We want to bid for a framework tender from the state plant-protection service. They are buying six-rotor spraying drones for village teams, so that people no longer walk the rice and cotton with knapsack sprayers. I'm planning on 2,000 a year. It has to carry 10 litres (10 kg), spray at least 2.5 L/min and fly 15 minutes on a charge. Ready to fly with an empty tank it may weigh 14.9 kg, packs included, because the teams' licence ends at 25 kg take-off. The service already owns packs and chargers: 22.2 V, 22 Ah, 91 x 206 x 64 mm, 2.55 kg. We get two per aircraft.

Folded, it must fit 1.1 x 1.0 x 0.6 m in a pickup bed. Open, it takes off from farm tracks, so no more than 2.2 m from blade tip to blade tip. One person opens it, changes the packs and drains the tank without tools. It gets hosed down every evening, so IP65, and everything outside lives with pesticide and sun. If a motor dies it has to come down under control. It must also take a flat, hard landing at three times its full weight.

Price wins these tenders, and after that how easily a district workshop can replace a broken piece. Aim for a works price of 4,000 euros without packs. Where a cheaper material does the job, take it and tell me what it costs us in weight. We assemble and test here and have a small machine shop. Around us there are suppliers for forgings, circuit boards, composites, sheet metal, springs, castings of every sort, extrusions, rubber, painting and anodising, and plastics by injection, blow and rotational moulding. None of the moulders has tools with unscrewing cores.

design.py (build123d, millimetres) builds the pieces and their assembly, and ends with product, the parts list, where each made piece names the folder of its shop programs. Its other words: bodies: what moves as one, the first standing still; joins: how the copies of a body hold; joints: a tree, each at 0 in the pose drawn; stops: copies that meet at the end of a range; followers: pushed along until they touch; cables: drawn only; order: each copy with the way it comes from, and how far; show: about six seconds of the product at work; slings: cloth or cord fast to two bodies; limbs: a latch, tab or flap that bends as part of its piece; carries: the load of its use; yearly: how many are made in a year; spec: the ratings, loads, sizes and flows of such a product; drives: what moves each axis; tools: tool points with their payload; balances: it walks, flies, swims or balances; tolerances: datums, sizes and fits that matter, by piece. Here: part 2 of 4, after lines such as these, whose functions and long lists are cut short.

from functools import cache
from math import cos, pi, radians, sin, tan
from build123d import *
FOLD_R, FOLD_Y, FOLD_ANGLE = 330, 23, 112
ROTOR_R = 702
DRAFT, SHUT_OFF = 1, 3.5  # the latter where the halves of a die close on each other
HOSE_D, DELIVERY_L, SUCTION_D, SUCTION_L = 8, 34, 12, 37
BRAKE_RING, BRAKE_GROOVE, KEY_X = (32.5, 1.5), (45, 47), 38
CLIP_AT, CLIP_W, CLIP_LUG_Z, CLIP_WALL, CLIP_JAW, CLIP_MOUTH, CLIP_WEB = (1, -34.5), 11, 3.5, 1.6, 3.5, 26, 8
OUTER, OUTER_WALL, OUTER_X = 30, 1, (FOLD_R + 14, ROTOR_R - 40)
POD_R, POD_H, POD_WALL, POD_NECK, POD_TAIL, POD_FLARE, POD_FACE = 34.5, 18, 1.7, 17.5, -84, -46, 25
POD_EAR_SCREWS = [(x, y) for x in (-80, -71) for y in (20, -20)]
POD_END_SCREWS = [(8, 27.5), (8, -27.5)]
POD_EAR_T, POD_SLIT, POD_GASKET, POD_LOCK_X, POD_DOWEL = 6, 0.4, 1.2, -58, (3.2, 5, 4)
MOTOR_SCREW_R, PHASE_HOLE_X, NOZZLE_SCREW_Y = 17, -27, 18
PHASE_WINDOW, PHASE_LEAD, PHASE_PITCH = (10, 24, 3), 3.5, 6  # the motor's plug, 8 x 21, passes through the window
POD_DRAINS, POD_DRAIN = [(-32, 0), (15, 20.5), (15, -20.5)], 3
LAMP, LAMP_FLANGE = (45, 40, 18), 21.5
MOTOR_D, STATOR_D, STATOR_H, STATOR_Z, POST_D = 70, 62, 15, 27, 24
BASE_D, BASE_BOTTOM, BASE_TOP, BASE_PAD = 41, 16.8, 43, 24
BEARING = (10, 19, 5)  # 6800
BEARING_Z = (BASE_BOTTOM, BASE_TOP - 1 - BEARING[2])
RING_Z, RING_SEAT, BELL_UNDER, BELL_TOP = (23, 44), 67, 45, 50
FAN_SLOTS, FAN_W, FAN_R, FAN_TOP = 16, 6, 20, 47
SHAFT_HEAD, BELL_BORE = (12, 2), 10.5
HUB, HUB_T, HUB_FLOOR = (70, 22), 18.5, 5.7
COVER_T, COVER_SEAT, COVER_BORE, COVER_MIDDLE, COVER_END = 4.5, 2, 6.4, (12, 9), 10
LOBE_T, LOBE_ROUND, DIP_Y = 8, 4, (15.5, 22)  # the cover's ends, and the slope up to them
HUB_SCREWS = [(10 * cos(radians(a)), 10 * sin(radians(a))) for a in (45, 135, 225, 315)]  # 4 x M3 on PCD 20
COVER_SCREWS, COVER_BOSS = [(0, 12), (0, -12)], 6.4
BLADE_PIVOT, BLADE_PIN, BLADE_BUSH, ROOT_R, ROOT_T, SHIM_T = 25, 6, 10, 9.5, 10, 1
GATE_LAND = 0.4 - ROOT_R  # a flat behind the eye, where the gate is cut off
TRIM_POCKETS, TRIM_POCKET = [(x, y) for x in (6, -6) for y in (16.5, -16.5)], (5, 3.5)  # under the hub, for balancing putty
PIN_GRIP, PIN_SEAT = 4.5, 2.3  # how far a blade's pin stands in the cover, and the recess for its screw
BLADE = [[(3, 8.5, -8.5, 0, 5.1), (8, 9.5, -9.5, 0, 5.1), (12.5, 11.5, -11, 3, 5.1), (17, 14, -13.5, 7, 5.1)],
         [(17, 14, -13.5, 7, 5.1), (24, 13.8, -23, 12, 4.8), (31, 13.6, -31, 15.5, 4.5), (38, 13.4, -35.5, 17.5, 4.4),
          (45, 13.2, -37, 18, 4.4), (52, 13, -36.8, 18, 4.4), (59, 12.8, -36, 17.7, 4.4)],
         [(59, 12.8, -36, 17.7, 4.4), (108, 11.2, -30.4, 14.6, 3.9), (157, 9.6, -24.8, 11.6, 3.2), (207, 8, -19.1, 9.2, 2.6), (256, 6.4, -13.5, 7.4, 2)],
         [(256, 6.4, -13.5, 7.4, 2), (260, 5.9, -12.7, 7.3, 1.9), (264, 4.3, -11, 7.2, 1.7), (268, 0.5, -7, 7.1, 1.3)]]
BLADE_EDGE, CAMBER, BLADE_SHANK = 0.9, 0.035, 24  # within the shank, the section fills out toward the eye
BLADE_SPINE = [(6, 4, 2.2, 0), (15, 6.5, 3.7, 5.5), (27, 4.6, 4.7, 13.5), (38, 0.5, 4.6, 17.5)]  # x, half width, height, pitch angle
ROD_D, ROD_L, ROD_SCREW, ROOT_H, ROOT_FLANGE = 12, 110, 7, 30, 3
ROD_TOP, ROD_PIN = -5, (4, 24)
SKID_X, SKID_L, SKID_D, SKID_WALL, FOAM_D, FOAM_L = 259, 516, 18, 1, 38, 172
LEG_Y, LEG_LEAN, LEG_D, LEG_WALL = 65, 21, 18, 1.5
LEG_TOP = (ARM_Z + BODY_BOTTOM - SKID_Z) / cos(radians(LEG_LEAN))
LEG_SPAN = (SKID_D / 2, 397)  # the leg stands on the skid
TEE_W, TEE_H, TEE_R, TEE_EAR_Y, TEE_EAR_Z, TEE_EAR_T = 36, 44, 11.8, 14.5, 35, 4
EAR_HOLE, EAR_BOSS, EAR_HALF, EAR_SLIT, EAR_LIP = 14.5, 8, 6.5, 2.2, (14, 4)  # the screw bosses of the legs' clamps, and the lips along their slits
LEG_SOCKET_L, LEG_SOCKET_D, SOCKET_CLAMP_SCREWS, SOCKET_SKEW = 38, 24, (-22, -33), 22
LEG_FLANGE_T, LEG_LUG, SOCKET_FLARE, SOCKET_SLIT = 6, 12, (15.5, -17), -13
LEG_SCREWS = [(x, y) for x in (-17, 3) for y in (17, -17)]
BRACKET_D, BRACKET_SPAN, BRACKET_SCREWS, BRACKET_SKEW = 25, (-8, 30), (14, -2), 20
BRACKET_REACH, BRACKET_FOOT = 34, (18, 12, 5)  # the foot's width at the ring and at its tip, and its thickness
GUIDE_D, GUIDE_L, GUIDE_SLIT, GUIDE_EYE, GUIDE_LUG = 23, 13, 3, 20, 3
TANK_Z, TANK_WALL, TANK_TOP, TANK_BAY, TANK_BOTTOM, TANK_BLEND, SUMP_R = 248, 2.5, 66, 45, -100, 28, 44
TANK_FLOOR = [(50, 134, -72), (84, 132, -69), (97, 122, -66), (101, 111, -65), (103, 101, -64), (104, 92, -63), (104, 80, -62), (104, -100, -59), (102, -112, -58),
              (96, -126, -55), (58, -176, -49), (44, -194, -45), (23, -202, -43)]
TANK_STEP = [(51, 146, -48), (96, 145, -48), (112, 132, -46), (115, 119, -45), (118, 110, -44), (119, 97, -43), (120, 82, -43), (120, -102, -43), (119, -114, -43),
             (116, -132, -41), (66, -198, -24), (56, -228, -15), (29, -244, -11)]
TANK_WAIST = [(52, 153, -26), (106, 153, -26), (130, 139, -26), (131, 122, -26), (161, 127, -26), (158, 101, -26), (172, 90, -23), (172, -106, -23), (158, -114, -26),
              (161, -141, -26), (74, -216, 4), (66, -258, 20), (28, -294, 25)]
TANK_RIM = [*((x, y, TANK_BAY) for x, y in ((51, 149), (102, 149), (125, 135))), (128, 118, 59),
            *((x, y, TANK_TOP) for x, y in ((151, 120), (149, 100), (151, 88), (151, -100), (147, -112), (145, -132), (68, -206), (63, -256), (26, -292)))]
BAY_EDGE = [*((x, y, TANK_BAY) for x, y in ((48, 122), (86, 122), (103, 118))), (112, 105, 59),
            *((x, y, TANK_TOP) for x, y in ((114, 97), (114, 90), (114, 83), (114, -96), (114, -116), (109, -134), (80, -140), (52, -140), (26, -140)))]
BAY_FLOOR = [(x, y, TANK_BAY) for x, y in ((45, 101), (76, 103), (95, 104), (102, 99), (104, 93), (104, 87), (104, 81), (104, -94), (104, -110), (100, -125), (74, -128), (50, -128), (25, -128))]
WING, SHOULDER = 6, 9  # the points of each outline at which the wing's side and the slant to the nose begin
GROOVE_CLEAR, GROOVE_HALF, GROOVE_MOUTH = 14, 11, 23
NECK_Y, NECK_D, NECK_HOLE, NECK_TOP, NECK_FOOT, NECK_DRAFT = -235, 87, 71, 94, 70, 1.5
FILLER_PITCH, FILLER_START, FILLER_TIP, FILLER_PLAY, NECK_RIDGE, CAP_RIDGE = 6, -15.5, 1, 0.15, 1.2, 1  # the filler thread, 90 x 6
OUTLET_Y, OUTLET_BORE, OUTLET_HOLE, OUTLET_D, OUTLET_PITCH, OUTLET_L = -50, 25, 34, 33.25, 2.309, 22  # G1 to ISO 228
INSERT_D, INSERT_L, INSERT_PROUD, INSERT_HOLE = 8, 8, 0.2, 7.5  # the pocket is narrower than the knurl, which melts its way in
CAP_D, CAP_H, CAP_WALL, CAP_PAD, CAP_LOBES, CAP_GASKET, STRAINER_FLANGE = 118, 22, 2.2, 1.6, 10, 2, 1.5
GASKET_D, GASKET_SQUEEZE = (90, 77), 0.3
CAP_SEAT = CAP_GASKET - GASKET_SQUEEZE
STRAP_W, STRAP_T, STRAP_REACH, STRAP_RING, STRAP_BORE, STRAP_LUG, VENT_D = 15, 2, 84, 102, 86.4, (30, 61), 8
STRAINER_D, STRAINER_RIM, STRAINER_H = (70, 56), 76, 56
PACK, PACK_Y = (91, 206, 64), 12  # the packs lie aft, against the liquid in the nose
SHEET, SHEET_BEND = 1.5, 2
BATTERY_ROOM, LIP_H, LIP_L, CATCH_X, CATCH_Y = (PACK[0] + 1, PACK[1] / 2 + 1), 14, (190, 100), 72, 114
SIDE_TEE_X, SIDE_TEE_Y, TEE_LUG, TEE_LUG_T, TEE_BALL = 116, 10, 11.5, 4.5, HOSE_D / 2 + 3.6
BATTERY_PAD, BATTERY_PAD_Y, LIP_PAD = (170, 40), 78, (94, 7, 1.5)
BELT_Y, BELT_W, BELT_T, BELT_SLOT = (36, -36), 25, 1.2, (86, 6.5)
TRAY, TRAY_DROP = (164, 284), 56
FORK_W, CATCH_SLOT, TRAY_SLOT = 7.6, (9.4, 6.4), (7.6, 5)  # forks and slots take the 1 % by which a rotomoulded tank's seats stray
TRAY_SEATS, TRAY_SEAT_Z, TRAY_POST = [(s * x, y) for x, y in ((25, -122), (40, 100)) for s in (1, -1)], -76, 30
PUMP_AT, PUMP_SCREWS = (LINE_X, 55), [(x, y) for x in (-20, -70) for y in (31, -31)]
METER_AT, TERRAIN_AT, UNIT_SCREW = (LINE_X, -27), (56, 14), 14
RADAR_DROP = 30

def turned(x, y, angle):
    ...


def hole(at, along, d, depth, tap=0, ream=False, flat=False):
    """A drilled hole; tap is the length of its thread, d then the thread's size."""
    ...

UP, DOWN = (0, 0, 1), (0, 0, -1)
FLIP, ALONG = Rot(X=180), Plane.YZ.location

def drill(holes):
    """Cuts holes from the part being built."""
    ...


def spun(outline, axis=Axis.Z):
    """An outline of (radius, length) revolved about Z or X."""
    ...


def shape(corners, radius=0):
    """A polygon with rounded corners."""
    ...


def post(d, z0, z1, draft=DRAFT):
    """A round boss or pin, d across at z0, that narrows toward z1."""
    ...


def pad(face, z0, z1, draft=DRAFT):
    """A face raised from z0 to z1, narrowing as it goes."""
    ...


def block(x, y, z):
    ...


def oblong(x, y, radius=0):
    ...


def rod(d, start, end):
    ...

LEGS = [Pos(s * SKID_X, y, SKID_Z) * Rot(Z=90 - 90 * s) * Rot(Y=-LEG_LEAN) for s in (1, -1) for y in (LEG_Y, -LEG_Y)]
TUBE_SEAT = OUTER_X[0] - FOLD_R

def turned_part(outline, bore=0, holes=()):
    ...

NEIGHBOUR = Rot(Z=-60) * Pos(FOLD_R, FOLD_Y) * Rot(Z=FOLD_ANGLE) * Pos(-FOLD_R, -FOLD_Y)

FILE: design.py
CLIP_REACH = (NEIGHBOUR.inverse() * Pos(FOLD_R + CLIP_AT[0], CLIP_AT[1])).position.Y
FORK_Z = (CLIP_LUG_Z, CLIP_LUG_Z + 3)


def clip_section():
    """Each jaw gives 2 mm at 12 N/mm and 0.9% of strain. They let the tube go at 24 N, 2.5 times the arm's weight there."""
    r, t, neck = OUTER / 2, CLIP_WALL, CLIP_REACH - 22
    grip = (r * r - CLIP_MOUTH ** 2 / 4) ** 0.5
    with BuildSketch() as section:
        with Locations((CLIP_REACH, 0)):
            Circle(r + CLIP_JAW)
            Circle(r, mode=Mode.SUBTRACT)
        add(oblong((CLIP_REACH + grip, CLIP_REACH + 20), (-20, 20)), mode=Mode.SUBTRACT)
        for s in (1, -1):
            add(shape([(CLIP_REACH + grip, s * CLIP_MOUTH / 2), (CLIP_REACH + 17.5, s * 16.5), (CLIP_REACH + 16.8, s * 18.3), (CLIP_REACH + 3, s * (r + 1.6))]))
            add(shape([(-7, s * FORK_Z[0]), (CLIP_WEB + t, s * FORK_Z[0]), (CLIP_WEB + t, s * (FORK_Z[1] - t)), (neck, 0), (CLIP_REACH - r - 1, 0), (CLIP_REACH - r - 1, s * t),
                       (neck, s * t), (CLIP_WEB + t, s * FORK_Z[1]), (-7, s * FORK_Z[1])]))
        add(oblong((CLIP_WEB, CLIP_WEB + t), (-FORK_Z[0], FORK_Z[0])))
        for x, y, radius in ((CLIP_WEB, FORK_Z[0], 0.4), (CLIP_REACH - r - CLIP_JAW, t, 1), (CLIP_REACH + 7, r + 2, 4), (neck, 0, 0.6)):
            fillet({section.vertices().sort_by_distance((x, s * y))[0] for s in (1, -1)}, radius)
    return section.face()


CLIP_HOLES = [hole((0, 0, FORK_Z[1]), DOWN, 3.1, 2 * FORK_Z[1] + 2)]


@cache
def stowage_clip_moulding():
    with BuildPart() as clip:
        section = clip_section()
        add([Plane.XZ.location * pad(Face(section.outer_wire()), 0, s * CLIP_W / 2, 0.6) for s in (1, -1)])
        add([Plane.XZ.location * pad(Face(window), s * CLIP_W / 2, 0, 0.6) for window in section.inner_wires() for s in (1, -1)], mode=Mode.SUBTRACT)
        with BuildSketch():
            with Locations((50, 0)):
                SlotOverall(100 + CLIP_W + 0.2, CLIP_W + 0.2)
            # the lips are cut back on the pod's side, so that its tail swings past them
            add(shape([(CLIP_REACH + 6, CLIP_W / 2 + 0.5), (CLIP_REACH + 19, CLIP_W / 2 - 3), (CLIP_REACH + 19, CLIP_W)]), mode=Mode.SUBTRACT)
        extrude(amount=25, both=True, mode=Mode.INTERSECT)
    return clip.part


def make_stowage_clip():
    with BuildPart() as clip:
        add(stowage_clip_moulding())
        drill(CLIP_HOLES)
    return clip.part


def tube(d, wall, z0, z1):
    with BuildPart() as part:
        with BuildSketch(Plane.XY.offset(z0)):
            Circle(d / 2)
            Circle(d / 2 - wall, mode=Mode.SUBTRACT)
        extrude(amount=z1 - z0)
    return part.part


def ring(bore, outside, thick):
    return tube(outside, (outside - bore) / 2, 0, thick)


def make_outer_tube():
    """Both holes are drilled in one jig: the hinge's key and the pod's lock screw enter them, and set the motor upright."""
    with BuildPart() as arm:
        add(tube(OUTER, OUTER_WALL, 0, OUTER_X[1] - OUTER_X[0]))
        drill([hole((0, -OUTER / 2 - 1, ROTOR_R + POD_LOCK_X - OUTER_X[0]), (0, 1, 0), 3.1, 4), hole((OUTER / 2 + 1, 0, KEY_X - TUBE_SEAT), (-1, 0, 0), 3.1, 4)])
    return arm.part


# ---------------------------------------------------------------- pods, motors and propellers

MOTOR_SCREWS = [turned(MOTOR_SCREW_R, 0, a) for a in (45, 135, 225, 315)]
POD_ROOF, POD_FLAT, NOZZLE_BOSS = POD_H - 2.2, POD_H + 0.2, 4


def pod_plan(inset=0.0):
    """A drum, flattened for the lamp, that flares out of the tube's clamp."""
    r, flare = POD_R - inset, 35
    touch = turned(r, 0, 90 + flare)
    neck = touch[1] - (touch[0] - POD_FLARE - inset) * tan(radians(flare))
    with BuildSketch() as plan:
        Circle(r)
        Polygon(touch, (POD_FLARE + inset, neck), (POD_FLARE + inset, -neck), (touch[0], -touch[1]), align=None)
        split(bisect_by=Plane.YZ.offset(POD_FACE - inset), keep=Keep.BOTTOM)
        fillet([v for v in plan.vertices() if abs(v.X - touch[0]) > 1], 4 - inset)
    return plan.face()


@cache
def pod_skin():
    tail = POD_TAIL
    with BuildPart() as neck:
        add(rod(2 * POD_NECK, (tail - 1, 0, 0), (POD_FLARE + 12, 0, 0)))
        add(pad(oblong((tail + 3, POD_FLARE + 12), (-8.5, 8.5)), 12, POD_FLAT, 5))
        add(pad(oblong((tail, 0), (-30, 30)), 0, 25, SHUT_OFF), mode=Mode.INTERSECT)
        add([pad(oblong((tail, -68), sorted((s * (OUTER / 2 + 0.3), s * 21.5))), 0, POD_EAR_T, 1.5) for s in (1, -1)])
        add([Pos(p) * post(7.8, 0, POD_EAR_T, 1.5) for p in POD_EAR_SCREWS])
    with BuildPart() as skin:
        add(pad(pod_plan(), 0, POD_H, 1.5))
        split(bisect_by=Plane((POD_FACE, 0, POD_SLIT), z_dir=(1, 0, tan(radians(SHUT_OFF)))), keep=Keep.BOTTOM)
        fillet(skin.faces().sort_by(Axis.Z)[-1].edges(), 1.5)
        add(neck.part)
    return skin.part


@cache
def pod_shell():
    """What the two halves of a pod share, standing on the joint between them."""
    tail, stop = POD_TAIL, OUTER_X[1] - ROTOR_R
    with BuildPart() as shell:
        add(pod_skin())
        with BuildPart(mode=Mode.SUBTRACT):
            add(pad(pod_plan(POD_WALL), 0, POD_ROOF, 2.5))
            add(pad(oblong((-60, stop + 2.8), (-30, 30)), POD_H, 0, 2.5), mode=Mode.SUBTRACT)
            for x, y in POD_END_SCREWS:
                add(pad(oblong((x - 4.4, x + 4.4), sorted((y * 0.84, y * 1.4)), 3), POD_ROOF, 0, 2.5), mode=Mode.SUBTRACT)
            add([Pos(Y=y) * post(7, POD_ROOF, POD_H - NOZZLE_BOSS, 3) for y in (NOZZLE_SCREW_Y, -NOZZLE_SCREW_Y)], mode=Mode.SUBTRACT)
            add(pad(oblong((POD_FACE - 6.6, POD_FACE - 4.2), (-12, 12)), POD_ROOF, LAMP[2] / 2, 2.5), mode=Mode.SUBTRACT)
        with BuildPart(mode=Mode.SUBTRACT):
            add(rod(OUTER, (tail - 2, 0, 0), (stop + 1, 0, 0)))
            add(pad(oblong((tail - 5, stop + 0.5), (-30, 30)), 0, 20, 2), mode=Mode.INTERSECT)
        add(rod(OUTER - 4, (stop - 2, 0, 0), (stop + 4, 0, 0)), mode=Mode.SUBTRACT)
        add(pad(oblong((POD_FACE - 3.5, POD_FACE + 3), (-LAMP[1] / 2 - 0.4, LAMP[1] / 2 + 0.4)), 0, LAMP[2] / 2 + 0.1, 2), mode=Mode.SUBTRACT)
        split(bisect_by=Plane.XY.offset(POD_SLIT))
        # a hollow dowel round each end screw locates the halves, and keeps the gasket from being crushed
        add([Pos(p) * post(POD_DOWEL[1] + 0.15, 0, POD_DOWEL[2] / 2, 1.5) for p in POD_END_SCREWS], mode=Mode.SUBTRACT)
    return shell.part


POD_END_SEATS = [(x, y, POD_DOWEL[2] / 2) for x, y in POD_END_SCREWS]
POD_TOP_HOLES = [*(hole((x, y, 0), UP, 3.2, POD_EAR_T + 1) for x, y in POD_EAR_SCREWS), *(hole(at, UP, 3, 9, tap=7) for at in POD_END_SEATS),
                 *(hole((x, y, POD_ROOF), UP, 3.2, 5) for x, y in MOTOR_SCREWS), hole((0, 0, POD_H), DOWN, POST_D, 3)]
POD_BOTTOM_HOLES = [*(hole((x, y, POD_SLIT), UP, 3, POD_EAR_T + 2.5, tap=POD_EAR_T + 1.2) for x, y in POD_EAR_SCREWS), *(hole(at, UP, 3.2, POD_H) for at in POD_END_SEATS),
                    *(hole((0, s * NOZZLE_SCREW_Y, POD_H), DOWN, 3, NOZZLE_BOSS + 2.5, tap=NOZZLE_BOSS + 1.2) for s in (1, -1)), hole((POD_LOCK_X, 0, POD_FLAT), DOWN, 3, 5.5, tap=4.2),
                    *(hole((x, y, POD_H), DOWN, POD_DRAIN, 4) for x, y in POD_DRAINS)]


def phase_window(grow=0.0):
    with BuildSketch() as plan:
        RectangleRounded(PHASE_WINDOW[0] + 2 * grow, PHASE_WINDOW[1] + 2 * grow, PHASE_WINDOW[2] + grow)
    return plan.face()


def make_pod_top():
    with BuildPart() as pod:
        add(pod_shell())
        drill(POD_TOP_HOLES)
        extrude(Pos(PHASE_HOLE_X, 0, POD_H) * phase_window(), POD_H - POD_ROOF, dir=DOWN, mode=Mode.SUBTRACT)
    return pod.part


def make_pod_bottom():  # the same casting, drilled differently; three holes drain it at floor level, clear of the nozzle's flange
    with BuildPart() as pod:
        add(pod_shell())
        drill(POD_BOTTOM_HOLES)
    return pod.part


def lead_ways():
    return [rod(PHASE_LEAD - 0.2, (0, j * PHASE_PITCH, -2), (0, j * PHASE_PITCH, 5)) for j in (-1, 0, 1)]


def make_lead_bush():
    """Half of the grommet in the pod's roof. Two close round the three leads behind the plug, and the window squeezes them together."""
    roof = POD_H - POD_ROOF
    with BuildPart() as bush:
        extrude(phase_window(1.4), 1.2, dir=DOWN)
        extrude(phase_window(0.3), roof, dir=UP)
        loft([Pos(Z=roof) * phase_window(1.1), Pos(Z=roof + 0.4) * phase_window(1.1), Pos(Z=roof + 1.6) * phase_window(-0.3)], ruled=True)
        add(lead_ways(), mode=Mode.SUBTRACT)
        split(bisect_by=Plane.YZ)
    return bush.part


def pod_gasket_plan():
    """From the tube's stop to the lamp's flange."""
    with BuildSketch() as plan:
        add(pod_plan(0.1))
        add(pod_plan(3.1), mode=Mode.SUBTRACT)
        add(shape([(OUTER_X[1] - ROTOR_R, OUTER / 2 - 2), (0, OUTER / 2 - 2), (POD_FACE - 6, LAMP_FLANGE), (50, LAMP_FLANGE), (50, 50), (OUTER_X[1] - ROTOR_R, 50)]), mode=Mode.INTERSECT)
    return plan.face()


def make_pod_gasket():  # self-adhesive, one for each side of the pod
    with BuildPart() as gasket:
        extrude(pod_gasket_plan(), POD_GASKET, dir=UP)
    return gasket.part


STATOR_SEAT, BEARING_SEAT = POST_D - 0.06, BEARING[1] + 0.03  # stator and outer rings are bonded
BASE_FOOT = [(STATOR_SEAT / 2 - 0.3, BASE_BOTTOM), (STATOR_SEAT / 2, BASE_BOTTOM + 0.3), (STATOR_SEAT / 2, POD_H), (BASE_D / 2, POD_H)]
BASE_POST = [(STATOR_SEAT / 2 - 0.5, BASE_TOP), (STATOR_SEAT / 2, BASE_TOP - 0.5), (STATOR_SEAT / 2, STATOR_Z), (13.5, STATOR_Z), (13.5, BASE_PAD), (BASE_D / 2, BASE_PAD)]
BASE_BORE = [(BEARING_SEAT / 2 + 0.3, BASE_BOTTOM), (BEARING_SEAT / 2, BASE_BOTTOM + 0.3), (BEARING_SEAT / 2, BASE_TOP - 1),
             (BEARING[1] / 2 - 1, BASE_TOP - 1), (BEARING[1] / 2 - 1, BASE_TOP)]
BASE_HOLES = [hole((x, y, POD_H), UP, 3, 8, tap=7.1) for x, y in MOTOR_SCREWS]


def make_motor_base():  # it stays inside the windings, so that air reaches them from all round under the magnet ring
    with BuildPart() as base:
        add(spun(BASE_FOOT + BASE_POST[::-1] + BASE_BORE[::-1]))
        drill(BASE_HOLES)
    return base.part


SPACER = (BEARING[1] - 0.1, BEARING[1] - 2, BEARING_Z[1] - BEARING_Z[0] - BEARING[2])


def make_bearing_spacer():
    return ring(SPACER[1], SPACER[0], SPACER[2])


BELL_FOOT = BEARING_Z[1] + BEARING[2]
PRELOAD_SPRING = (BEARING[0] + 0.3, 12.9, BELL_UNDER - BELL_FOOT)
BELL_CROWN = [(15, BELL_TOP), (MOTOR_D / 2 - 1.5, BELL_TOP - 1), (MOTOR_D / 2, BELL_TOP - 2), (MOTOR_D / 2, RING_Z[1])]
BELL_SPIGOT = [(RING_SEAT / 2 - 0.33, BELL_FOOT), (RING_SEAT / 2 - 0.03, BELL_FOOT + 0.3), (RING_SEAT / 2 - 0.03, RING_Z[1])]
BELL_HOLLOW = [(31.6, BELL_FOOT), (31.6, BELL_UNDER)]
BELL_LEAD = 0.3
BELL_HOLES = [hole((x, y, BELL_TOP), DOWN, 3, 7.6, tap=6.6) for x, y in HUB_SCREWS]


def make_motor_bell():
    """Shut on top against spray. The slots under it are a fan: they draw air up through the stator and throw it out above the magnet ring.
    With its shaft and magnet ring it is balanced in two planes, by putty behind the spigot and under the magnets."""
    with BuildPart() as bell:
        add(spun([(BELL_BORE / 2, BELL_TOP - BELL_LEAD), (BELL_BORE / 2 + BELL_LEAD, BELL_TOP), *BELL_CROWN, *BELL_SPIGOT[::-1], *BELL_HOLLOW, (BELL_BORE / 2, BELL_UNDER)]))
        with BuildSketch(Plane.XY.offset(FAN_TOP)):
            with PolarLocations(MOTOR_D / 2, FAN_SLOTS):
                SlotCenterToCenter(MOTOR_D - 2 * FAN_R, FAN_W)
        extrude(amount=BELL_FOOT - FAN_TOP, mode=Mode.SUBTRACT)
        drill(BELL_HOLES)
    return bell.part


SHAFT_END = BASE_BOTTOM  # the washer seats on it, and the spring under the bell draws the lower inner ring against the washer
SHAFT_SLIDE, SHAFT_PRESS, SHAFT_PILOT = BEARING[0] - 0.01, BELL_BORE + 0.04, SHAFT_HEAD[0] - 0.02  # g6 in the bearings, tight in the bell, close in the hub
SHAFT_OUTLINE = [(SHAFT_SLIDE / 2 - 0.4, SHAFT_END), (SHAFT_SLIDE / 2, SHAFT_END + 0.8), (SHAFT_SLIDE / 2, BELL_UNDER - 0.5), (SHAFT_PRESS / 2, BELL_UNDER + 0.4),
                 (SHAFT_PRESS / 2, BELL_TOP), (SHAFT_PILOT / 2, BELL_TOP), (SHAFT_PILOT / 2, BELL_TOP + SHAFT_HEAD[1])]
SHAFT_HOLES = [hole((0, 0, SHAFT_END), UP, 6, 14, tap=11)]


def make_motor_shaft():
    """Stepped and ground: the bell passes over the bearing seats without touching them, and the spring can slide the inner rings."""
    return turned_part(SHAFT_OUTLINE, holes=SHAFT_HOLES)


HUB_HOLES = [*(hole((x, y, HUB_T), DOWN, 3.2, HUB_T + 1) for x, y in HUB_SCREWS), *(hole((x, y, HUB_T), DOWN, 3, 11, tap=9) for x, y in COVER_SCREWS),
             *(hole((0, s * BLADE_PIVOT, HUB_FLOOR), DOWN, BLADE_PIN, HUB_FLOOR, ream=True) for s in (1, -1)), hole((0, 0, 0), UP, SHAFT_HEAD[0], 4, ream=True)]
COVER_HOLES = [*(hole((x, y, 0), UP, 3.2, COVER_T) for x, y in HUB_SCREWS + COVER_SCREWS),
               *(hole((0, s * BLADE_PIVOT, 0), UP, BLADE_PIN, PIN_GRIP + 0.5, ream=True) for s in (1, -1))]
BLADE_PIN_L = HUB_T - PIN_SEAT  # below the cover
BLADE_PIN_FIT, BLADE_PIN_PRESS = BLADE_PIN - 0.02, BLADE_PIN + 0.02
BLADE_PIN_OUTLINE = [(BLADE_PIN / 2 - 0.3, -BLADE_PIN_L), (BLADE_PIN_FIT / 2, 0.3 - BLADE_PIN_L), (BLADE_PIN_FIT / 2, 0), (BLADE_PIN_PRESS / 2, 0.3),
                     (BLADE_PIN_PRESS / 2, PIN_GRIP - 0.3), (BLADE_PIN / 2 - 0.3, PIN_GRIP)]
BLADE_PIN_HOLES = [hole((0, 0, -BLADE_PIN_L), UP, 3, 5.9, tap=5)]


def make_blade_pin():
    """It is pressed into a blind hole of the cover and slides into the hub, where a screw from below ties both cheeks together.
    Solid in mid-span, and of 420 at 34 HRC (proof stress 800 MPa): it bends at 240 MPa at 6000 rpm, and at 480 under twice that load."""
    return turned_part(BLADE_PIN_OUTLINE, holes=BLADE_PIN_HOLES)


def hub_plan():
    with BuildSketch() as plan:
        SlotOverall(*HUB, rotation=90)
    return plan.face()


def hub_tower():
    with BuildSketch() as plan:
        RectangleRounded(HUB[1], 20.4, 2)
        SlotOverall(2 * COVER_SCREWS[0][1] + COVER_BOSS, COVER_BOSS, rotation=90)
        fillet([v for v in plan.vertices() if abs(abs(v.X) - COVER_BOSS / 2) < 0.01 and abs(v.Y) < 11], 1.5)
    return plan.face()


def trim_pocket():
    return post(TRIM_POCKET[0], 0, TRIM_POCKET[1], 5)


@cache
def hub_casting():
    with BuildPart() as hub:
        add(pad(hub_plan(), 0, HUB_FLOOR, 1.5))
        add(pad(hub_tower(), 0, HUB_T, 1) & pad(hub_plan(), 0, HUB_T, 1.5))
        add(post(SHAFT_HEAD[0] - 0.6, 0, HUB_T - 3.5, 3), mode=Mode.SUBTRACT)
        add([Pos(Y=s * BLADE_PIVOT) * post(9.6, 0, PIN_SEAT, 3) for s in (1, -1)], mode=Mode.SUBTRACT)
        add([Pos(p) * trim_pocket() for p in TRIM_POCKETS], mode=Mode.SUBTRACT)
    return hub.part


def make_hub():
    with BuildPart() as hub:
        add(hub_casting())
        drill(HUB_HOLES)
    return hub.part


def cover_pin_cores():
    return [Pos(Y=s * BLADE_PIVOT) * post(BLADE_PIN - 0.7, 0, PIN_GRIP, 4) for s in (1, -1)]


@cache
def hub_cover_casting():
    """A plain bar that is widest and lowest at its six screws, and rounded over each blade."""
    corners = [(x * sx, y * sy) for sx, sy in ((1, -1), (1, 1), (-1, 1), (-1, -1)) for x, y in (COVER_MIDDLE, (COVER_END, HUB[0] / 2))[::sx * sy]]
    dip = shape([(s * y, z) for s in (1, -1) for y, z in ((DIP_Y[0], COVER_T), (2 * DIP_Y[1] - DIP_Y[0], 2 * LOBE_T - COVER_T))[::s]], 0.5)
    with BuildPart() as cover:
        add(pad(shape(corners, COVER_END - 1), 0, LOBE_T, 2))
        fillet(cover.faces().sort_by(Axis.Z)[-1].edges(), LOBE_ROUND)
        extrude(Plane.YZ * dip, HUB[1], both=True, mode=Mode.SUBTRACT)
        add(post(6, COVER_T, COVER_T - 0.8, 10), mode=Mode.SUBTRACT)
        add([Pos(p) * post(COVER_BORE, COVER_SEAT, COVER_T + 1, -2) for p in HUB_SCREWS + COVER_SCREWS], mode=Mode.SUBTRACT)
        add(cover_pin_cores(), mode=Mode.SUBTRACT)
    return cover.part


def make_hub_cover():
    with BuildPart() as cover:
        add(hub_cover_casting())
        drill(COVER_HOLES)
    return cover.part


def camber_line(row, u):
    """A point of a blade's middle surface, u from the leading edge."""
    x, lead, trail, pitch, thick = row
    y = lead + (trail - lead) * u
    return Vector(x, y, y * tan(radians(pitch)) + 4 * CAMBER * (lead - trail) * u * (1 - u) * min(pitch / 7, 1))


def aerofoil(row):
    stations = (0, 0.04, 0.14, 0.3, 0.5, 0.75, 1)
    fullness = [f ** min(0.25 + 0.75 * row[0] / BLADE_SHANK, 1) for f in (0, 0.45, 0.85, 1, 0.87, 0.48, 0)]
    upper, lower = ([camber_line(row, u) + Vector(0, 0, s * (BLADE_EDGE + (row[4] - BLADE_EDGE) * f) / 2) for u, f in zip(stations, fullness)] for s in (1, -1))
    spline = lambda points: Edge.make_spline(points, parameters=[u ** 0.7 for u in stations])
    return Wire([spline(upper), Edge.make_line(upper[-1], lower[-1]), spline(lower), Edge.make_line(lower[0], upper[0])])


@cache
def make_blade_ccw():
    """23 x 8.8 inch, for a rotor that turns anticlockwise from above. 
    At 6000 rpm it pulls 1.8 kN: 20 MPa in the eye's section and in the shank, 18 MPa on its bush."""
    with BuildPart() as blade:
        add([Solid.make_loft([aerofoil(row) for row in rows]) for rows in BLADE])
        add(Solid.make_loft([Wire.make_polygon([(x, *turned(y, z, pitch)) for y, z in ((w + 2, 0.4), (w, high), (-w, high), (-w - 2, 0.4))]) for x, w, high, pitch in BLADE_SPINE]))
        add([post(2 * ROOT_R, 0, s * ROOT_T / 2, 2) for s in (1, -1)])
        for s in (1, -1):
            split(bisect_by=Plane((GATE_LAND, 0, 0), z_dir=(1, 0, s * tan(radians(DRAFT)))))
        Cylinder(BLADE_BUSH / 2 - 0.015, 2 * ROOT_T, mode=Mode.SUBTRACT)
    return blade.part


def make_blade_cw():
    with BuildPart() as blade:
        add(make_blade_ccw())
        mirror(about=Plane.XZ, mode=Mode.REPLACE)
    return blade.part


NOZZLE_BUSH, NOZZLE_BUSH_BORE = (5, 0.8 * ROOT_FLANGE), 3.2
NOZZLE_BUSH_OUTLINE = [(NOZZLE_BUSH[0] / 2 - 0.2, 0), (NOZZLE_BUSH[0] / 2, 0.2), (NOZZLE_BUSH[0] / 2, NOZZLE_BUSH[1]), (4.5, NOZZLE_BUSH[1]), (4.5, ROOT_FLANGE)]
ROD_HOLES = [hole((0, ROD_D / 2, ROD_SCREW - ROD_L), (0, -1, 0), 2.2, 3), hole((0, ROD_D / 2, -ROD_SCREW), (0, -1, 0), ROD_PIN[0], ROD_D + 1)]
ROD_PIN_Z = ROD_TOP - ROD_SCREW


def make_nozzle_bush():  # takes the screw's force past the silicone
    return turned_part(NOZZLE_BUSH_OUTLINE, NOZZLE_BUSH_BORE)


def rod_pin_way(d=ROD_PIN[0] - 0.2):
    return rod(d, (0, -40, ROD_PIN_Z), (0, 40, ROD_PIN_Z))


def make_nozzle_root():
    """A pin through both ribs and the rod keeps the rod in, and sets the fan's heading."""
    with BuildPart() as root:
        with BuildSketch():
            SlotOverall(2 * NOZZLE_SCREW_Y + 12, 20, rotation=90)
            with GridLocations(0, 2 * NOZZLE_SCREW_Y, 1, 2):
                Circle(NOZZLE_BUSH[0] / 2, mode=Mode.SUBTRACT)
        extrude(amount=-ROOT_FLANGE)
        add(post(18, -ROOT_FLANGE, -ROOT_H, 2))
        add(pad(oblong((-5, 5), (-ROD_PIN[1] / 2 - 0.5, ROD_PIN[1] / 2 + 0.5), 2), -ROOT_FLANGE, ROD_PIN_Z - 7, 2))
        add([rod(ROD_D - 0.4, (0, 0, ROD_TOP), (0, 0, -ROOT_H)), rod_pin_way()], mode=Mode.SUBTRACT)
    return root.part


def make_nozzle_rod():  # both holes are drilled in one jig, in line with the nozzle's fan
    with BuildPart() as drop:
        add(tube(ROD_D, 1, -ROD_L, 0))
        drill(ROD_HOLES)
    return drop.part


# ---------------------------------------------------------------- landing gear

def make_leg():
    return tube(LEG_D, LEG_WALL, *LEG_SPAN)


SKID_HOLES = [hole((s * SKID_D / 2, 0, z), (-s, 0, 0), 2.2, 3) for s in (1, -1) for z in (LEG_Y, -LEG_Y)]


def make_skid():
    with BuildPart() as skid:
        add(tube(SKID_D, SKID_WALL, -SKID_L / 2, SKID_L / 2))
        drill(SKID_HOLES)
    return skid.part


def make_skid_sleeve():
    return tube(FOAM_D, (FOAM_D - SKID_D) / 2 + 0.25, 0, FOAM_L)


TEE_GAP, TEE_SEAT = 0.3, 12.3


def make_tee_half():
    """Half of the joint of leg (along y) and skid (along x). Each half has a clearance hole and a boss for the other half's screw."""
    half = TEE_W / 2
    with BuildPart() as tee:
        add([rod(2 * TEE_R, (-half, 0, 0), (half, 0, 0)), rod(2 * TEE_R, (0, 0, 0), (0, TEE_H, 0))])
        add(block((-half, half), (0, TEE_H), (0, TEE_EAR_T)))
        add(pad(oblong((-half, half), (-TEE_R - 1, TEE_H), 1), TEE_GAP, 15), mode=Mode.INTERSECT)
        add([post(7.5, TEE_R - 2.5, TEE_SEAT, 3), Pos(TEE_EAR_Y, TEE_EAR_Z) * post(6.2, 1, 9.5)])
        add([rod(SKID_D, (-half - 1, 0, 0), (half + 1, 0, 0)), rod(LEG_D, (0, 0, 0), (0, TEE_H + 1, 0))], mode=Mode.SUBTRACT)
        add([post(3.4, TEE_SEAT, 5, 0.5), Pos(-TEE_EAR_Y, TEE_EAR_Z) * post(3.3, TEE_EAR_T, 0, 0.5), Pos(TEE_EAR_Y, TEE_EAR_Z) * post(2.5, 0, 9.5, 0.5)], mode=Mode.SUBTRACT)
    return tee.part


# The clamps on a leg are drawn with z up the leg and their ears toward +x.
def ear_holes(heights):
    """Clamp screws pass through one ear and are tapped into the other."""
    return [h for z in heights for h in (hole((EAR_HOLE, EAR_HALF + 0.3, z), (0, -1, 0), 3.2, EAR_HALF - 0.4),
                                         hole((EAR_HOLE, -EAR_SLIT / 2, z), (0, -1, 0), 3, EAR_HALF + 1.5, tap=EAR_HALF + 0.2))]


def wedge(half, start, end, low, high):
    """A block along x that narrows toward its end, twice as wide as given at the ears' screws."""
    widths = [(x, half + (EAR_HOLE - x) * (tan(radians(1.5)) if end > start else -tan(radians(2.5)))) for x in (start, end)]
    with BuildPart() as part:
        extrude(Pos(Z=low) * shape([*widths, *((x, -y) for x, y in widths[::-1])]), high - low, dir=UP)
    return part.part

def clamp_ears(heights, low, high):
    """A round-nosed boss for each screw, on the two lips of the slit."""
    r, root = EAR_BOSS / 2, LEG_D / 2 - 1
    with BuildPart() as ears:
        with BuildSketch(Plane.XZ):
            with Locations([(EAR_HOLE, z) for z in heights]):
                Circle(r)
                Polygon(turned(r, 0, 84), (root - EAR_HOLE, r + 0.7), (root - EAR_HOLE, -r - 0.7), turned(r, 0, -84), align=None)
        extrude(amount=EAR_HALF + 1, both=True)
        add(wedge(EAR_HALF, root, EAR_HOLE + EAR_BOSS, low, high), mode=Mode.INTERSECT)
        add(ALONG * pad(oblong((-EAR_LIP[1] - 0.5, EAR_LIP[1] + 0.5), (low, high), 1.5), root, EAR_LIP[0], 5))
    return ears.part


def clamp_slit(low, high):
    return wedge(EAR_SLIT / 2 + 0.3, EAR_HOLE + EAR_BOSS, LEG_D / 2 - 2, low, high)


def leg_core(mouth, end):
    """The cored bore of a clamp, with its lead-in."""
    return Rot(Z=180) * post(LEG_D - 0.5, mouth, end, 1.7).fuse(post(LEG_D + 1.6, mouth, mouth + 3 * (1 if end > mouth else -1), 30))


FLANGE_PLANE = Rot(Z=SOCKET_SKEW) * Rot(Y=LEG_LEAN)
SOCKET_DEPTH = LEG_SPAN[1] - LEG_TOP + LEG_SOCKET_L
LEG_SOCKET_HOLES = [hole((0, 0, -LEG_SOCKET_L), UP, LEG_D, SOCKET_DEPTH), *ear_holes(SOCKET_CLAMP_SCREWS),
                    *(hole((FLANGE_PLANE * Pos(x, y)).position, -Plane(FLANGE_PLANE).z_dir, 4, 9, tap=7.6) for x, y in LEG_SCREWS)]
MIRRORED_SOCKET_HOLES = [{**h, **{key: (h[key][0], -h[key][1], h[key][2]) for key in ("at", "along")}} for h in LEG_SOCKET_HOLES]
SOCKET_GATE = (-26.7, 9.3)
LEG_LUGS = [(x * cos(radians(LEG_LEAN)) - LEG_FLANGE_T / 2 * sin(radians(LEG_LEAN)), y) for x, y in LEG_SCREWS]  # seen along the leg


def socket_flange_plan():
    """A lug for each screw, and hollow sides between them. The gate is cut off on a flat."""
    (back, side), (front, _) = LEG_LUGS[0], LEG_LUGS[-1]
    r, middle = LEG_LUG / 2 + 0.5, (back + front) / 2
    half = [(back - r, side + r), (middle, side + r - 2), (front + r, side + r)]
    plan = Rot(Z=SOCKET_SKEW) * shape([(back - r + 4, 0), *half, *((x, -y) for x, y in half[::-1])], LEG_LUG / 2)
    return plan.split(Plane.YZ.offset(SOCKET_GATE[0]))


@cache
def leg_socket_casting():
    """From where the leg's axis meets the body: a split collar whose ears are turned aside, and a neck that flares into the flange."""
    r, low, (flare, waist) = LEG_SOCKET_D / 2, -LEG_SOCKET_L, SOCKET_FLARE
    with BuildPart() as flange:
        add(pad(socket_flange_plan(), 12, -20, 1.2))
        split(bisect_by=Plane(FLANGE_PLANE).offset(-LEG_FLANGE_T))
    with BuildPart() as socket:
        with BuildSketch(Plane.XZ):
            with BuildLine():
                collar = Polyline((0, 12), (0, low), (r - 0.6, low), (r, low + 0.6), (r + 0.35, waist))
                TangentArc(collar @ 1, (flare, 0), tangent=collar % 1)
                Polyline((flare, 0), (flare + 0.4, 12), (0, 12))
            make_face()
        revolve(axis=Axis.Z)
        gusset = pad(oblong((r - 2, 24), (-2, 2)), 12, low, 1).split(Plane((r, 0, low + 10), z_dir=(-2.6, 0, 1)))
        add([Rot(Z=SOCKET_SKEW + 180 + a) * gusset & pad(socket_flange_plan(), 12, low, 2) for a in (25, -25)])
        add([flange.part, clamp_ears(SOCKET_CLAMP_SCREWS, low + 0.1, SOCKET_SLIT - 2)])
        split(bisect_by=Plane(FLANGE_PLANE), keep=Keep.BOTTOM)
        add([leg_core(low, 12), clamp_slit(low, SOCKET_SLIT)], mode=Mode.SUBTRACT)
    return socket.part


@cache
def make_leg_socket():
    with BuildPart() as socket:
        add(leg_socket_casting())
        drill(LEG_SOCKET_HOLES)
    return socket.part


def make_mirrored_leg_socket():
    with BuildPart() as socket:
        add(make_leg_socket())
        mirror(about=Plane.XZ, mode=Mode.REPLACE)
    return socket.part


BRACKET_TIP = turned(-BRACKET_REACH, 0, BRACKET_SKEW)
BRACKET_GATE = (BRACKET_TIP[0] - 5.4, BRACKET_TIP[1])  # on a flat at the foot's tip
BRACKET_HOLES = [hole((0, 0, BRACKET_SPAN[1]), DOWN, LEG_D, BRACKET_SPAN[1] - BRACKET_SPAN[0] + 1), *ear_holes(BRACKET_SCREWS)]


def bracket_cores():
    """They enter the bore from both ends, and meet in the middle."""
    return [leg_core(end, sum(BRACKET_SPAN) / 2) for end in BRACKET_SPAN]


@cache
def tank_bracket_casting():
    """From the face on which the tank's wing rests: a long split collar whose ears are turned aside, and a foot."""
    r, (low, high), (root, tip, thick) = BRACKET_D / 2, BRACKET_SPAN, BRACKET_FOOT
    foot = Rot(Z=BRACKET_SKEW) * shape([(0, root / 2), (-BRACKET_REACH - tip / 2, tip / 2), (-BRACKET_REACH - tip / 2, -tip / 2), (0, -root / 2)], tip / 2 - 0.2)
    with BuildPart() as bracket:
        add([post(BRACKET_D, 0, high, 1), post(BRACKET_D, 0, low, 1.7)])
        fillet([e for e in bracket.edges().filter_by(GeomType.CIRCLE) if e.radius < r - 0.1], 0.8)
        add([pad(foot.split(Plane.YZ.offset(BRACKET_GATE[0])), 0, -thick, 1.5), clamp_ears(BRACKET_SCREWS, low + 0.5, high - 6)])
        add([*bracket_cores(), clamp_slit(low, high), Pos(BRACKET_TIP) * post(4.8, -thick, 0, 2)], mode=Mode.SUBTRACT)
    return bracket.part


def make_tank_bracket():
    with BuildPart() as bracket:
        add(tank_bracket_casting())
        drill(BRACKET_HOLES)
    return bracket.part


GUIDE_HOLES = [hole((0, 0, GUIDE_L / 2), DOWN, LEG_D, GUIDE_L + 1), *ear_holes([0]), hole((GUIDE_LUG / 2, GUIDE_EYE, 0), (-1, 0, 0), HOSE_D + 1, GUIDE_LUG + 1)]


@cache
def hose_guide_casting():
    with BuildSketch() as section:
        Circle(GUIDE_D / 2)
        add(oblong((5, EAR_HOLE + EAR_BOSS / 2), (-EAR_HALF, EAR_HALF), 1.5))
        add(oblong((-GUIDE_LUG / 2, GUIDE_LUG / 2), (5, GUIDE_EYE + GUIDE_L / 2), 1))
        fillet([v for v in section.vertices() if abs(v.X) < GUIDE_LUG and 0 < v.Y < GUIDE_D / 2], 3)
    with BuildPart() as guide:
        add(pad(section.face(), 0, GUIDE_L / 2, 1.9))
        add([post(LEG_D - 0.5, GUIDE_L / 2, 0, 3), pad(oblong((5, EAR_HOLE + EAR_BOSS), (-GUIDE_SLIT / 2, GUIDE_SLIT / 2)), GUIDE_L / 2, 0, 3)], mode=Mode.SUBTRACT)
        mirror(about=Plane.XY)
    return guide.part


def make_hose_guide():
    """A short clamp with an eye in its lug. The front pair lead the side arms' hoses."""
    with BuildPart() as guide:
        add(hose_guide_casting())
        drill(GUIDE_HOLES)
    return guide.part


# ---------------------------------------------------------------- tank

def divided(a, b, parts):
    """The way from a to b in one, two or three parts: the more, the straighter the faired line runs there."""
    step = (b - a) * min(TANK_BLEND / (b - a).length, 1 / 3)
    return {1: [a], 2: [a, (a + b) / 2], 3: [a, a + step, b - step]}[parts]


def faired(points):
    """The Bezier points, three to a span, of the smooth line (a cubic B-spline) that runs inside the given points."""
    return [p for a, b, c in zip(points, points[1:], points[2:]) for p in ((a + b * 4 + c) / 6, (b * 2 + c) / 3, (b + c * 2) / 3)][:-2]


def tank_outline(half):
    """A whole outline of the tank, with a groove for each leg in the wing."""
    points = [Vector(p) for p in half]
    (a, b), leg, wing = points[WING:WING + 2], Plane(Pos(Z=-TANK_Z) * LEGS[0]), []
    for y in (LEG_Y + GROOVE_HALF, LEG_Y - GROOVE_HALF, LEG_Y - GROOVE_MOUTH, GROOVE_MOUTH - LEG_Y, GROOVE_HALF - LEG_Y, -LEG_Y - GROOVE_HALF, -LEG_Y - GROOVE_MOUTH):
        p = a + (b - a) * ((a.Y - y) / (a.Y - b.Y))
        depth = max(leg.to_local_coords(p).X + GROOVE_CLEAR, 0) if abs(abs(y) - LEG_Y) < GROOVE_MOUTH else 0
        wing.append(p - (leg.x_dir if p.Z < 0 else Vector(1 / leg.x_dir.X, 0, 0)) * depth)
    right = [*points[:WING + 1], *wing, *points[WING + 1:SHOULDER], *divided(*points[SHOULDER:SHOULDER + 2], 3), *points[SHOULDER + 1:]]
    return right + [Vector(-p.X, p.Y, p.Z) for p in right[::-1]]


@cache
def tank_net():
    """Closed rows of the skin's Bezier points: from the sump out and up the sides, and in again to the floor of the battery's bay."""
    lines, outlet = [tank_outline(half) for half in (TANK_FLOOR, TANK_STEP, TANK_WAIST, TANK_RIM, BAY_EDGE, BAY_FLOOR)], Vector(0, OUTLET_Y, TANK_BOTTOM)
    sump = [[outlet + Vector(p.X, p.Y - OUTLET_Y).normalized() * r for p in lines[0]] for r in (0.7 * SUMP_R, SUMP_R)]
    lines = [*sump, *lines, [Vector(0.8 * p.X, 0.8 * p.Y, p.Z) for p in lines[-1]]]
    ribs = [faired([p for a, b, parts in zip(rib, rib[1:], (2, 3, 1, 3, 2, 3, 1, 2)) for p in divided(a, b, parts)] + [rib[-1]]) for rib in zip(*lines)]
    return [faired([row[-1], *row, *row[:2]])[:-1] for row in zip(*ribs)]


def tank_body(wall):
    """The faired skin between the flat sump and the flat floor of the bay; with wall, so much further in."""
    rows, net = tank_net(), []
    for i, row in enumerate(rows):
        inward = [(row[(j + 1) % len(row)] - row[j - 1]).cross(rows[i + 1][j] - rows[i - 1][j]).normalized() if 0 < i < len(rows) - 1 else Vector(DOWN if i else UP) for j in range(len(row))]
        net.append([p + n * wall for p, n in zip(row + row[:1], inward + inward[:1])])
    spans = range(0, len(rows[0]), 3)
    flats = [Face(Wire([Edge.make_bezier(*row[j:j + 4]) for j in spans])) for row in (net[0], net[-1])]
    return Solid(Shell(flats + [Face.make_bezier_surface([row[j:j + 4] for row in net[i:i + 4]]) for i in range(0, len(net) - 1, 3) for j in spans]))


def neck_radius(z):
    """At a height from the top of the neck."""
    return NECK_D / 2 - z * tan(radians(NECK_DRAFT))


def filler_ridge(root, height, drop, halves):
    """Half turns of the filler thread, right hand with flanks at 45 degrees, on a wall that stands off the neck's by root."""
    turns, sunk = [], 0.3 if height > 0 else -0.3
    for k in halves:
        z, foot = FILLER_START - drop + k * FILLER_PITCH / 2, FILLER_TIP / 2 + abs(height + sunk)
        corners = ((-sunk, -foot), (height, -FILLER_TIP / 2), (height, FILLER_TIP / 2), (-sunk, foot))
        with BuildPart() as turn:
            path = Edge.make_helix(FILLER_PITCH, FILLER_PITCH / 2, neck_radius(z) + root, angle=-NECK_DRAFT)
            sweep(Plane.XZ * shape([(neck_radius(z + dz) + root + dr, dz) for dr, dz in corners]), path, is_frenet=True)
        turns.append(Pos(Z=z) * Rot(Z=180 * k) * turn.part)
    return turns


def tank_neck(wall):
    """From its top; its foot spreads into the nose."""
    r, foot = neck_radius(NECK_FOOT - NECK_TOP) - wall, NECK_FOOT - NECK_TOP - wall / 4
    with BuildPart() as neck:
        add(spun([(0, -wall), (NECK_D / 2 - wall, -wall), (r, foot), (r + 5, foot - 9), (0, foot - 9)]))
        if not wall:
            fillet(neck.faces().sort_by(Axis.Z)[-1].edges(), 1)
            add(filler_ridge(0, NECK_RIDGE, 0, range(4)))
    return Pos(0, NECK_Y, NECK_TOP) * neck.part


LEDGE = (LEGS[0].inverse() * Pos(Z=TANK_Z) * Pos(TANK_WAIST[WING])).position.Z - INSERT_PROUD  # the seats under the wings, along a leg
# Seats of the inserts, z outward: over the brackets, for the battery plate, for the hose tees, and for the pump tray
WING_SEATS = [Pos(Z=-TANK_Z) * leg * Pos(-BRACKET_REACH, 0, LEDGE) * Rot(X=180) for leg in LEGS]
CATCH_SEATS = [Pos(s * CATCH_X, PACK_Y + y, TANK_BAY + INSERT_PROUD) for y in (-CATCH_Y, CATCH_Y) for s in (1, -1)]
TEE_SEATS = [Pos(s * (SIDE_TEE_X + TEE_LUG), SIDE_TEE_Y + s * TEE_LUG, TANK_TOP + INSERT_PROUD) for s in (1, -1)]
POST_SEATS = [Pos(x, y, TRAY_SEAT_Z - INSERT_PROUD) * Rot(X=180) for x, y in TRAY_SEATS]
INSERT_SEATS = WING_SEATS + CATCH_SEATS + TEE_SEATS + POST_SEATS


def insert_pocket(wall=0.0):
    """A blind pocket; with wall, the plastic that melts on round its pin."""
    with BuildPart() as pocket:
        add(rod(INSERT_HOLE + 2 * wall, (0, 0, 1), (0, 0, -INSERT_L - 1.5 - wall)))
        fillet(pocket.faces().sort_by(Axis.Z)[0].edges(), 1 + wall)
    return pocket.part


def make_tank_insert():  # pressed in hot, as the rotational mould holds no inserts
    """What is screwed to it bears on its end, so that the screw's tension stays in the brass. The part of its knurl that lies in the pocket's wall is left out."""
    return turned_part([(INSERT_HOLE / 2, -INSERT_L), (INSERT_HOLE / 2, -INSERT_PROUD), (INSERT_D / 2, -INSERT_PROUD), (INSERT_D / 2, 0)], 4)


@cache
def tank_skin(wall=0.0):
    """The tank as a solid; with wall, the room inside it. It funnels down to the outlet, and is rotationally moulded with its neck, as suits 2000 a year."""
    with BuildPart() as skin:
        add([tank_body(wall), tank_neck(wall)])
        add([seat * post(21 + wall, -INSERT_PROUD - wall, 26, -35) for seat in POST_SEATS], mode=Mode.SUBTRACT)
        add([seat * insert_pocket(wall) for seat in INSERT_SEATS], mode=Mode.SUBTRACT)
    return skin.part


TANK_HOLES = [hole((0, OUTLET_Y, TANK_BOTTOM - 1), UP, OUTLET_HOLE, 7, flat=True)]


def make_tank():
    with BuildPart() as tank:
        add(tank_skin())
        add(tank_skin(TANK_WALL), mode=Mode.SUBTRACT)
        add(rod(NECK_HOLE, (0, NECK_Y, NECK_TOP - 6), (0, NECK_Y, NECK_TOP + 1)), mode=Mode.SUBTRACT)
        drill(TANK_HOLES)
    return tank.part


CAP_RIM = CAP_WALL - CAP_H


def cap_grip(wall=0.0):
    """The scalloped outside of the cap; with wall, the room in it."""
    with BuildPart() as grip:
        add(post(CAP_D - 2 * wall, CAP_RIM, 0 if wall else CAP_WALL, 1.5))
        if not wall:
            fillet(grip.faces().sort_by(Axis.Z)[-1].edges(), 2)
        with PolarLocations(CAP_D / 2 + 20, CAP_LOBES):
            add(post(2 * (23.2 + wall), CAP_WALL + 1, CAP_RIM - 1, 1.5), mode=Mode.SUBTRACT)
    return grip.part


def make_filler_cap():  # its thread is no deeper than strips off the mould's core
    """From the face that presses the gasket: a threaded skirt inside the grip, and three raised pads."""
    off = NECK_RIDGE + FILLER_PLAY
    floor, mouth = (neck_radius(z + CAP_SEAT) + off for z in (0, CAP_RIM))
    with BuildSketch() as fan:
        Circle(50)
        Circle(19, mode=Mode.SUBTRACT)
        add(shape([(10, 0), turned(70, 0, -52), (80, 0), turned(70, 0, 52)]), mode=Mode.INTERSECT)
        fillet(fan.vertices(), 4.5)
    with BuildPart() as pads:
        extrude(Pos(Z=CAP_WALL) * fan.face(), CAP_PAD, dir=UP)
        chamfer(pads.faces().sort_by(Axis.Z)[-1].edges(), CAP_PAD - 0.1)
    with BuildPart() as cap:
        add(cap_grip())
        add(cap_grip(2.2), mode=Mode.SUBTRACT)
        add(spun([(floor, 0), (mouth, CAP_RIM), (mouth + 1.8, CAP_RIM), (mouth + 2.1, 0)]))
        add([Pos(Z=-CAP_SEAT) * turn for turn in filler_ridge(off, -CAP_RIDGE, FILLER_TIP + CAP_RIDGE, range(1, 4))])
        with PolarLocations(0, 3):
            add(pads.part)
        add(post(32, CAP_WALL, CAP_WALL + CAP_PAD, 45))
        add(post(VENT_D + 0.08, CAP_WALL + CAP_PAD, 0), mode=Mode.SUBTRACT)
    return cap.part


def make_cap_gasket():  # a tight fit behind the cap's thread
    return tube(GASKET_D[0], (GASKET_D[0] - GASKET_D[1]) / 2, 0, CAP_GASKET)


STRAP_Z = (NECK_FOOT, NECK_TOP + CAP_SEAT + CAP_WALL + CAP_PAD)
STRAP_BEND = (STRAP_Z[1] - STRAP_Z[0] - STRAP_T) / 2
STRAP_TURN = STRAP_REACH - STRAP_BEND - STRAP_T


def make_cap_strap():
    """Tethers the cap: a ring with a lug round the neck, a loop, and a disc on the vent."""
    with BuildPart() as strap:
        extrude(Pos(Z=STRAP_Z[0]) * oblong((-STRAP_LUG[0] / 2, STRAP_LUG[0] / 2), (-STRAP_LUG[1], -NECK_D / 2 - 2), 1.5), STRAP_T, dir=UP)
        for z, outside, bore in ((STRAP_Z[0], STRAP_RING, STRAP_BORE), (STRAP_Z[1], 29, VENT_D + 0.2)):
            with BuildSketch(Plane.XY.offset(z)):
                Circle(outside / 2)
                add(oblong((-STRAP_W / 2, STRAP_W / 2), (-STRAP_TURN, 0)))
                Circle(bore / 2, mode=Mode.SUBTRACT)
            extrude(amount=STRAP_T)
        with BuildSketch(Plane.YZ):
            with Locations((-STRAP_TURN, STRAP_Z[1] - STRAP_BEND)):
                Circle(STRAP_BEND + STRAP_T)
                Circle(STRAP_BEND, mode=Mode.SUBTRACT)
            split(bisect_by=Plane.YZ.offset(-STRAP_TURN), keep=Keep.BOTTOM)
        extrude(amount=STRAP_W / 2, both=True)
    return strap.part


STRAINER_WALL = 1.8


def strainer_room():
    top, bottom = (d / 2 - STRAINER_WALL for d in STRAINER_D)
    return spun([(0, STRAINER_FLANGE), (top + 0.24, STRAINER_FLANGE), (bottom + 0.29, STRAINER_WALL - STRAINER_H), (0, STRAINER_WALL - STRAINER_H)])


def make_strainer():  # a basket of eight ribs for the mesh
    top, bottom = (d / 2 for d in STRAINER_D)
    low, rim = -STRAINER_H, bottom - STRAINER_WALL
    with BuildPart() as windows:
        add(spun([(rim - 0.1, low - 1), (50, low - 1), (50, -8), (rim + 0.5, -8)]))
        add(spun([(11.9, low - 1), (rim - 5.9, low - 1), (rim - 6.1, low + 3), (12.1, low + 3)]))
        with PolarLocations(0, 4, angular_range=180):
            add(pad(oblong((-60, 60), (-2, 2)), 0, low - 2, 0.7), mode=Mode.SUBTRACT)
    with BuildPart() as basket:
        add(spun([(0, low), (bottom, low), (top, 0), (STRAINER_RIM / 2, 0), (STRAINER_RIM / 2, STRAINER_FLANGE), (0, STRAINER_FLANGE)]))
        add([strainer_room(), windows.part], mode=Mode.SUBTRACT)
    return basket.part


def lip(reach, length, height):
    """A bend and its flange, which rise from the top of a sheet on z = 0; the flange's inside stands at x = reach."""
    with BuildPart() as flange:
        with BuildSketch(Plane.XZ):
            with Locations((reach - SHEET_BEND, SHEET + SHEET_BEND)):
                Circle(SHEET_BEND + SHEET)
                Circle(SHEET_BEND, mode=Mode.SUBTRACT)
            add(oblong((reach - SHEET_BEND, reach + SHEET), (0, SHEET + SHEET_BEND)), mode=Mode.INTERSECT)
            add(oblong((reach, reach + SHEET), (SHEET + SHEET_BEND, height)))
        extrude(amount=length / 2, both=True)
    return flange.part


STUD = (5.5, SHEET + 0.8, 14, 2.4)  # shoulder and head
BELT_HALF = BELT_W / 2 + 1.5


def battery_plate_plan():
    """The floor of the battery plate: two forks in front for the studs, and two tabs behind for the thumb screws."""
    w, long, slot = BATTERY_ROOM[0] - SHEET_BEND, BATTERY_ROOM[1] - SHEET_BEND, FORK_W / 2
    fork = STUD[0] / 2 - slot - CATCH_Y  # the forks' ends stop on the studs
    with BuildSketch() as plan:
        Rectangle(2 * w, 2 * long)
        with GridLocations(2 * CATCH_X, 0, 2, 1):
            RectangleRounded(22, 2 * CATCH_Y + 16, 3)
        with GridLocations(66, 0, 2, 1):
            RectangleRounded(54, 104, 8, mode=Mode.SUBTRACT)
        with GridLocations(66, 2 * BATTERY_PAD_Y, 2, 2):
            RectangleRounded(54, 20, 8, mode=Mode.SUBTRACT)
        for x in (CATCH_X, -CATCH_X):
            mouth = [(slot, 0), (slot, -3), (slot + 4, -8), (-slot - 4, -8), (-slot, -3), (-slot, 0)]
            add(Pos(x, fork) * shape(mouth), mode=Mode.SUBTRACT)
            with Locations((x, fork)):
                Circle(slot, mode=Mode.SUBTRACT)
            with Locations((x, CATCH_Y)):
                SlotOverall(*CATCH_SLOT, rotation=90, mode=Mode.SUBTRACT)
    return plan.face()


def make_battery_plate():
    """A tray whose four lips hold the packs. They are strapped in on the bench, and it slides in from behind."""
    with BuildPart() as plate:
        extrude(battery_plate_plan(), SHEET, dir=UP)
        add([Rot(Z=90 * k) * lip(BATTERY_ROOM[k % 2], LIP_L[k % 2], LIP_H) for k in range(4)])
        add([block(sorted((s * BELT_SLOT[0], s * 100)), (y - BELT_HALF, y + BELT_HALF), (0, BELT_SLOT[1])) for s in (1, -1) for y in BELT_Y], mode=Mode.SUBTRACT)
    return plate.part


TRAY_FLANGE_W, TRAY_FLAT = 70, TRAY[1] / 2 - SHEET_BEND - SHEET
TRAY_EDGE = [(TRAY_FLANGE_W / 2, -112), (TRAY[0] / 2, -56), (TRAY[0] / 2, 40), (58, 104), (TRAY_FLANGE_W / 2, 116)]
PUMP_POINTS = [(PUMP_AT[0] - x, PUMP_AT[1] - y) for x, y in PUMP_SCREWS]
UNIT_POINTS = [(x, y + s * UNIT_SCREW) for x, y in (METER_AT, TERRAIN_AT) for s in (1, -1)]


def tray_plan():
    """The level part of the pump tray, with room for a hand round the outlet's fly nut."""
    f = TRAY_FLANGE_W / 2
    with BuildSketch() as plan:
        add(shape(TRAY_EDGE + [(-x, y) for x, y in TRAY_EDGE[::-1]]))
        add(oblong((-f, f), (-TRAY_FLAT, TRAY_FLAT)))
        with Locations((0, OUTLET_Y)):
            Circle(48, mode=Mode.SUBTRACT)
        add(oblong((-58, 48), (36, 74), 8), mode=Mode.SUBTRACT)
        with Locations(TRAY_SEATS):
            SlotOverall(*TRAY_SLOT, rotation=90, mode=Mode.SUBTRACT)
        with Locations(PUMP_POINTS):
            Circle(2.3, mode=Mode.SUBTRACT)
        with Locations(UNIT_POINTS):
            Circle(1.7, mode=Mode.SUBTRACT)
    return plan.face()


def make_pump_tray():  # both ends are bent down for the radars
    with BuildPart() as tray:
        extrude(tray_plan(), SHEET, dir=UP)
        add([Pos(Z=SHEET) * Rot(Z=a) * Rot(X=180) * lip(TRAY[1] / 2 - SHEET, TRAY_FLANGE_W, TRAY_DROP + SHEET) for a in (90, -90)])
        add([rod(3.4, (s * UNIT_SCREW, -TRAY[1], -RADAR_DROP), (s * UNIT_SCREW, TRAY[1], -RADAR_DROP)) for s in (1, -1)], mode=Mode.SUBTRACT)
    return tray.part


# ---------------------------------------------------------------- bought parts, to their outer sizes

@cache
def screw(kind, d, length):
    """ISO 4762 cap screws, ISO 7380 button screws and pan-head tapping screws, all stainless."""
    head, high, key = {"cap": {3: (5.5, 3, 2.5), 4: (7, 4, 3)}, "button": {3: (5.7, 1.65, 2), 4: (7.6, 2.2, 2.5), 6: (10.5, 3.3, 4)},
                       "tapping": {2.9: (5.5, 2.4, 2)}}[kind][d]
    crown = {"cap": [(head / 2, 0.9 * high), (0.45 * head, high)], "button": [(head / 2, 0.15 * high), (0.455 * head, 0.4 * high), (0.24 * head, high)],
             "tapping": [(head / 2, 0.55 * high), (0.33 * head, high)]}[kind]
    tip = [(0.1 * d, -length), (d / 2, 0.8 * d - length)] if kind == "tapping" else [(0.38 * d, -length), (d / 2, 0.12 * d - length)]
    with BuildPart() as part:
        add(spun([(0, -length), *tip, (d / 2, 0), (head / 2, 0), *crown, (0, high)]))
        with BuildSketch(Plane.XY.offset(high)):
            RegularPolygon(key / 2, 6, major_radius=False)
        extrude(amount=-0.55 * high, mode=Mode.SUBTRACT)
    return part.part


def washer_screw(kind, d, length, washer, thick):
    """A screw with a captive washer, from the washer's underside."""
    with BuildPart() as part:
        add([Pos(Z=thick) * screw(kind, d, length), rod(washer, (0, 0, 0), (0, 0, thick))])
    return part.part


def make_battery_stud():
    shoulder, long, head, high = STUD
    with BuildPart() as stud:
        add(spun([(0, -6), (2, -6), (2, 0), (shoulder / 2, 0), (shoulder / 2, long), (head / 2 - 0.4, long), (head / 2, long + 0.4), (head / 2, long + high), (0, long + high)]))
        add(block((-head, head), (-0.5, 0.5), (long + high / 2, long + high)), mode=Mode.SUBTRACT)
    return stud.part
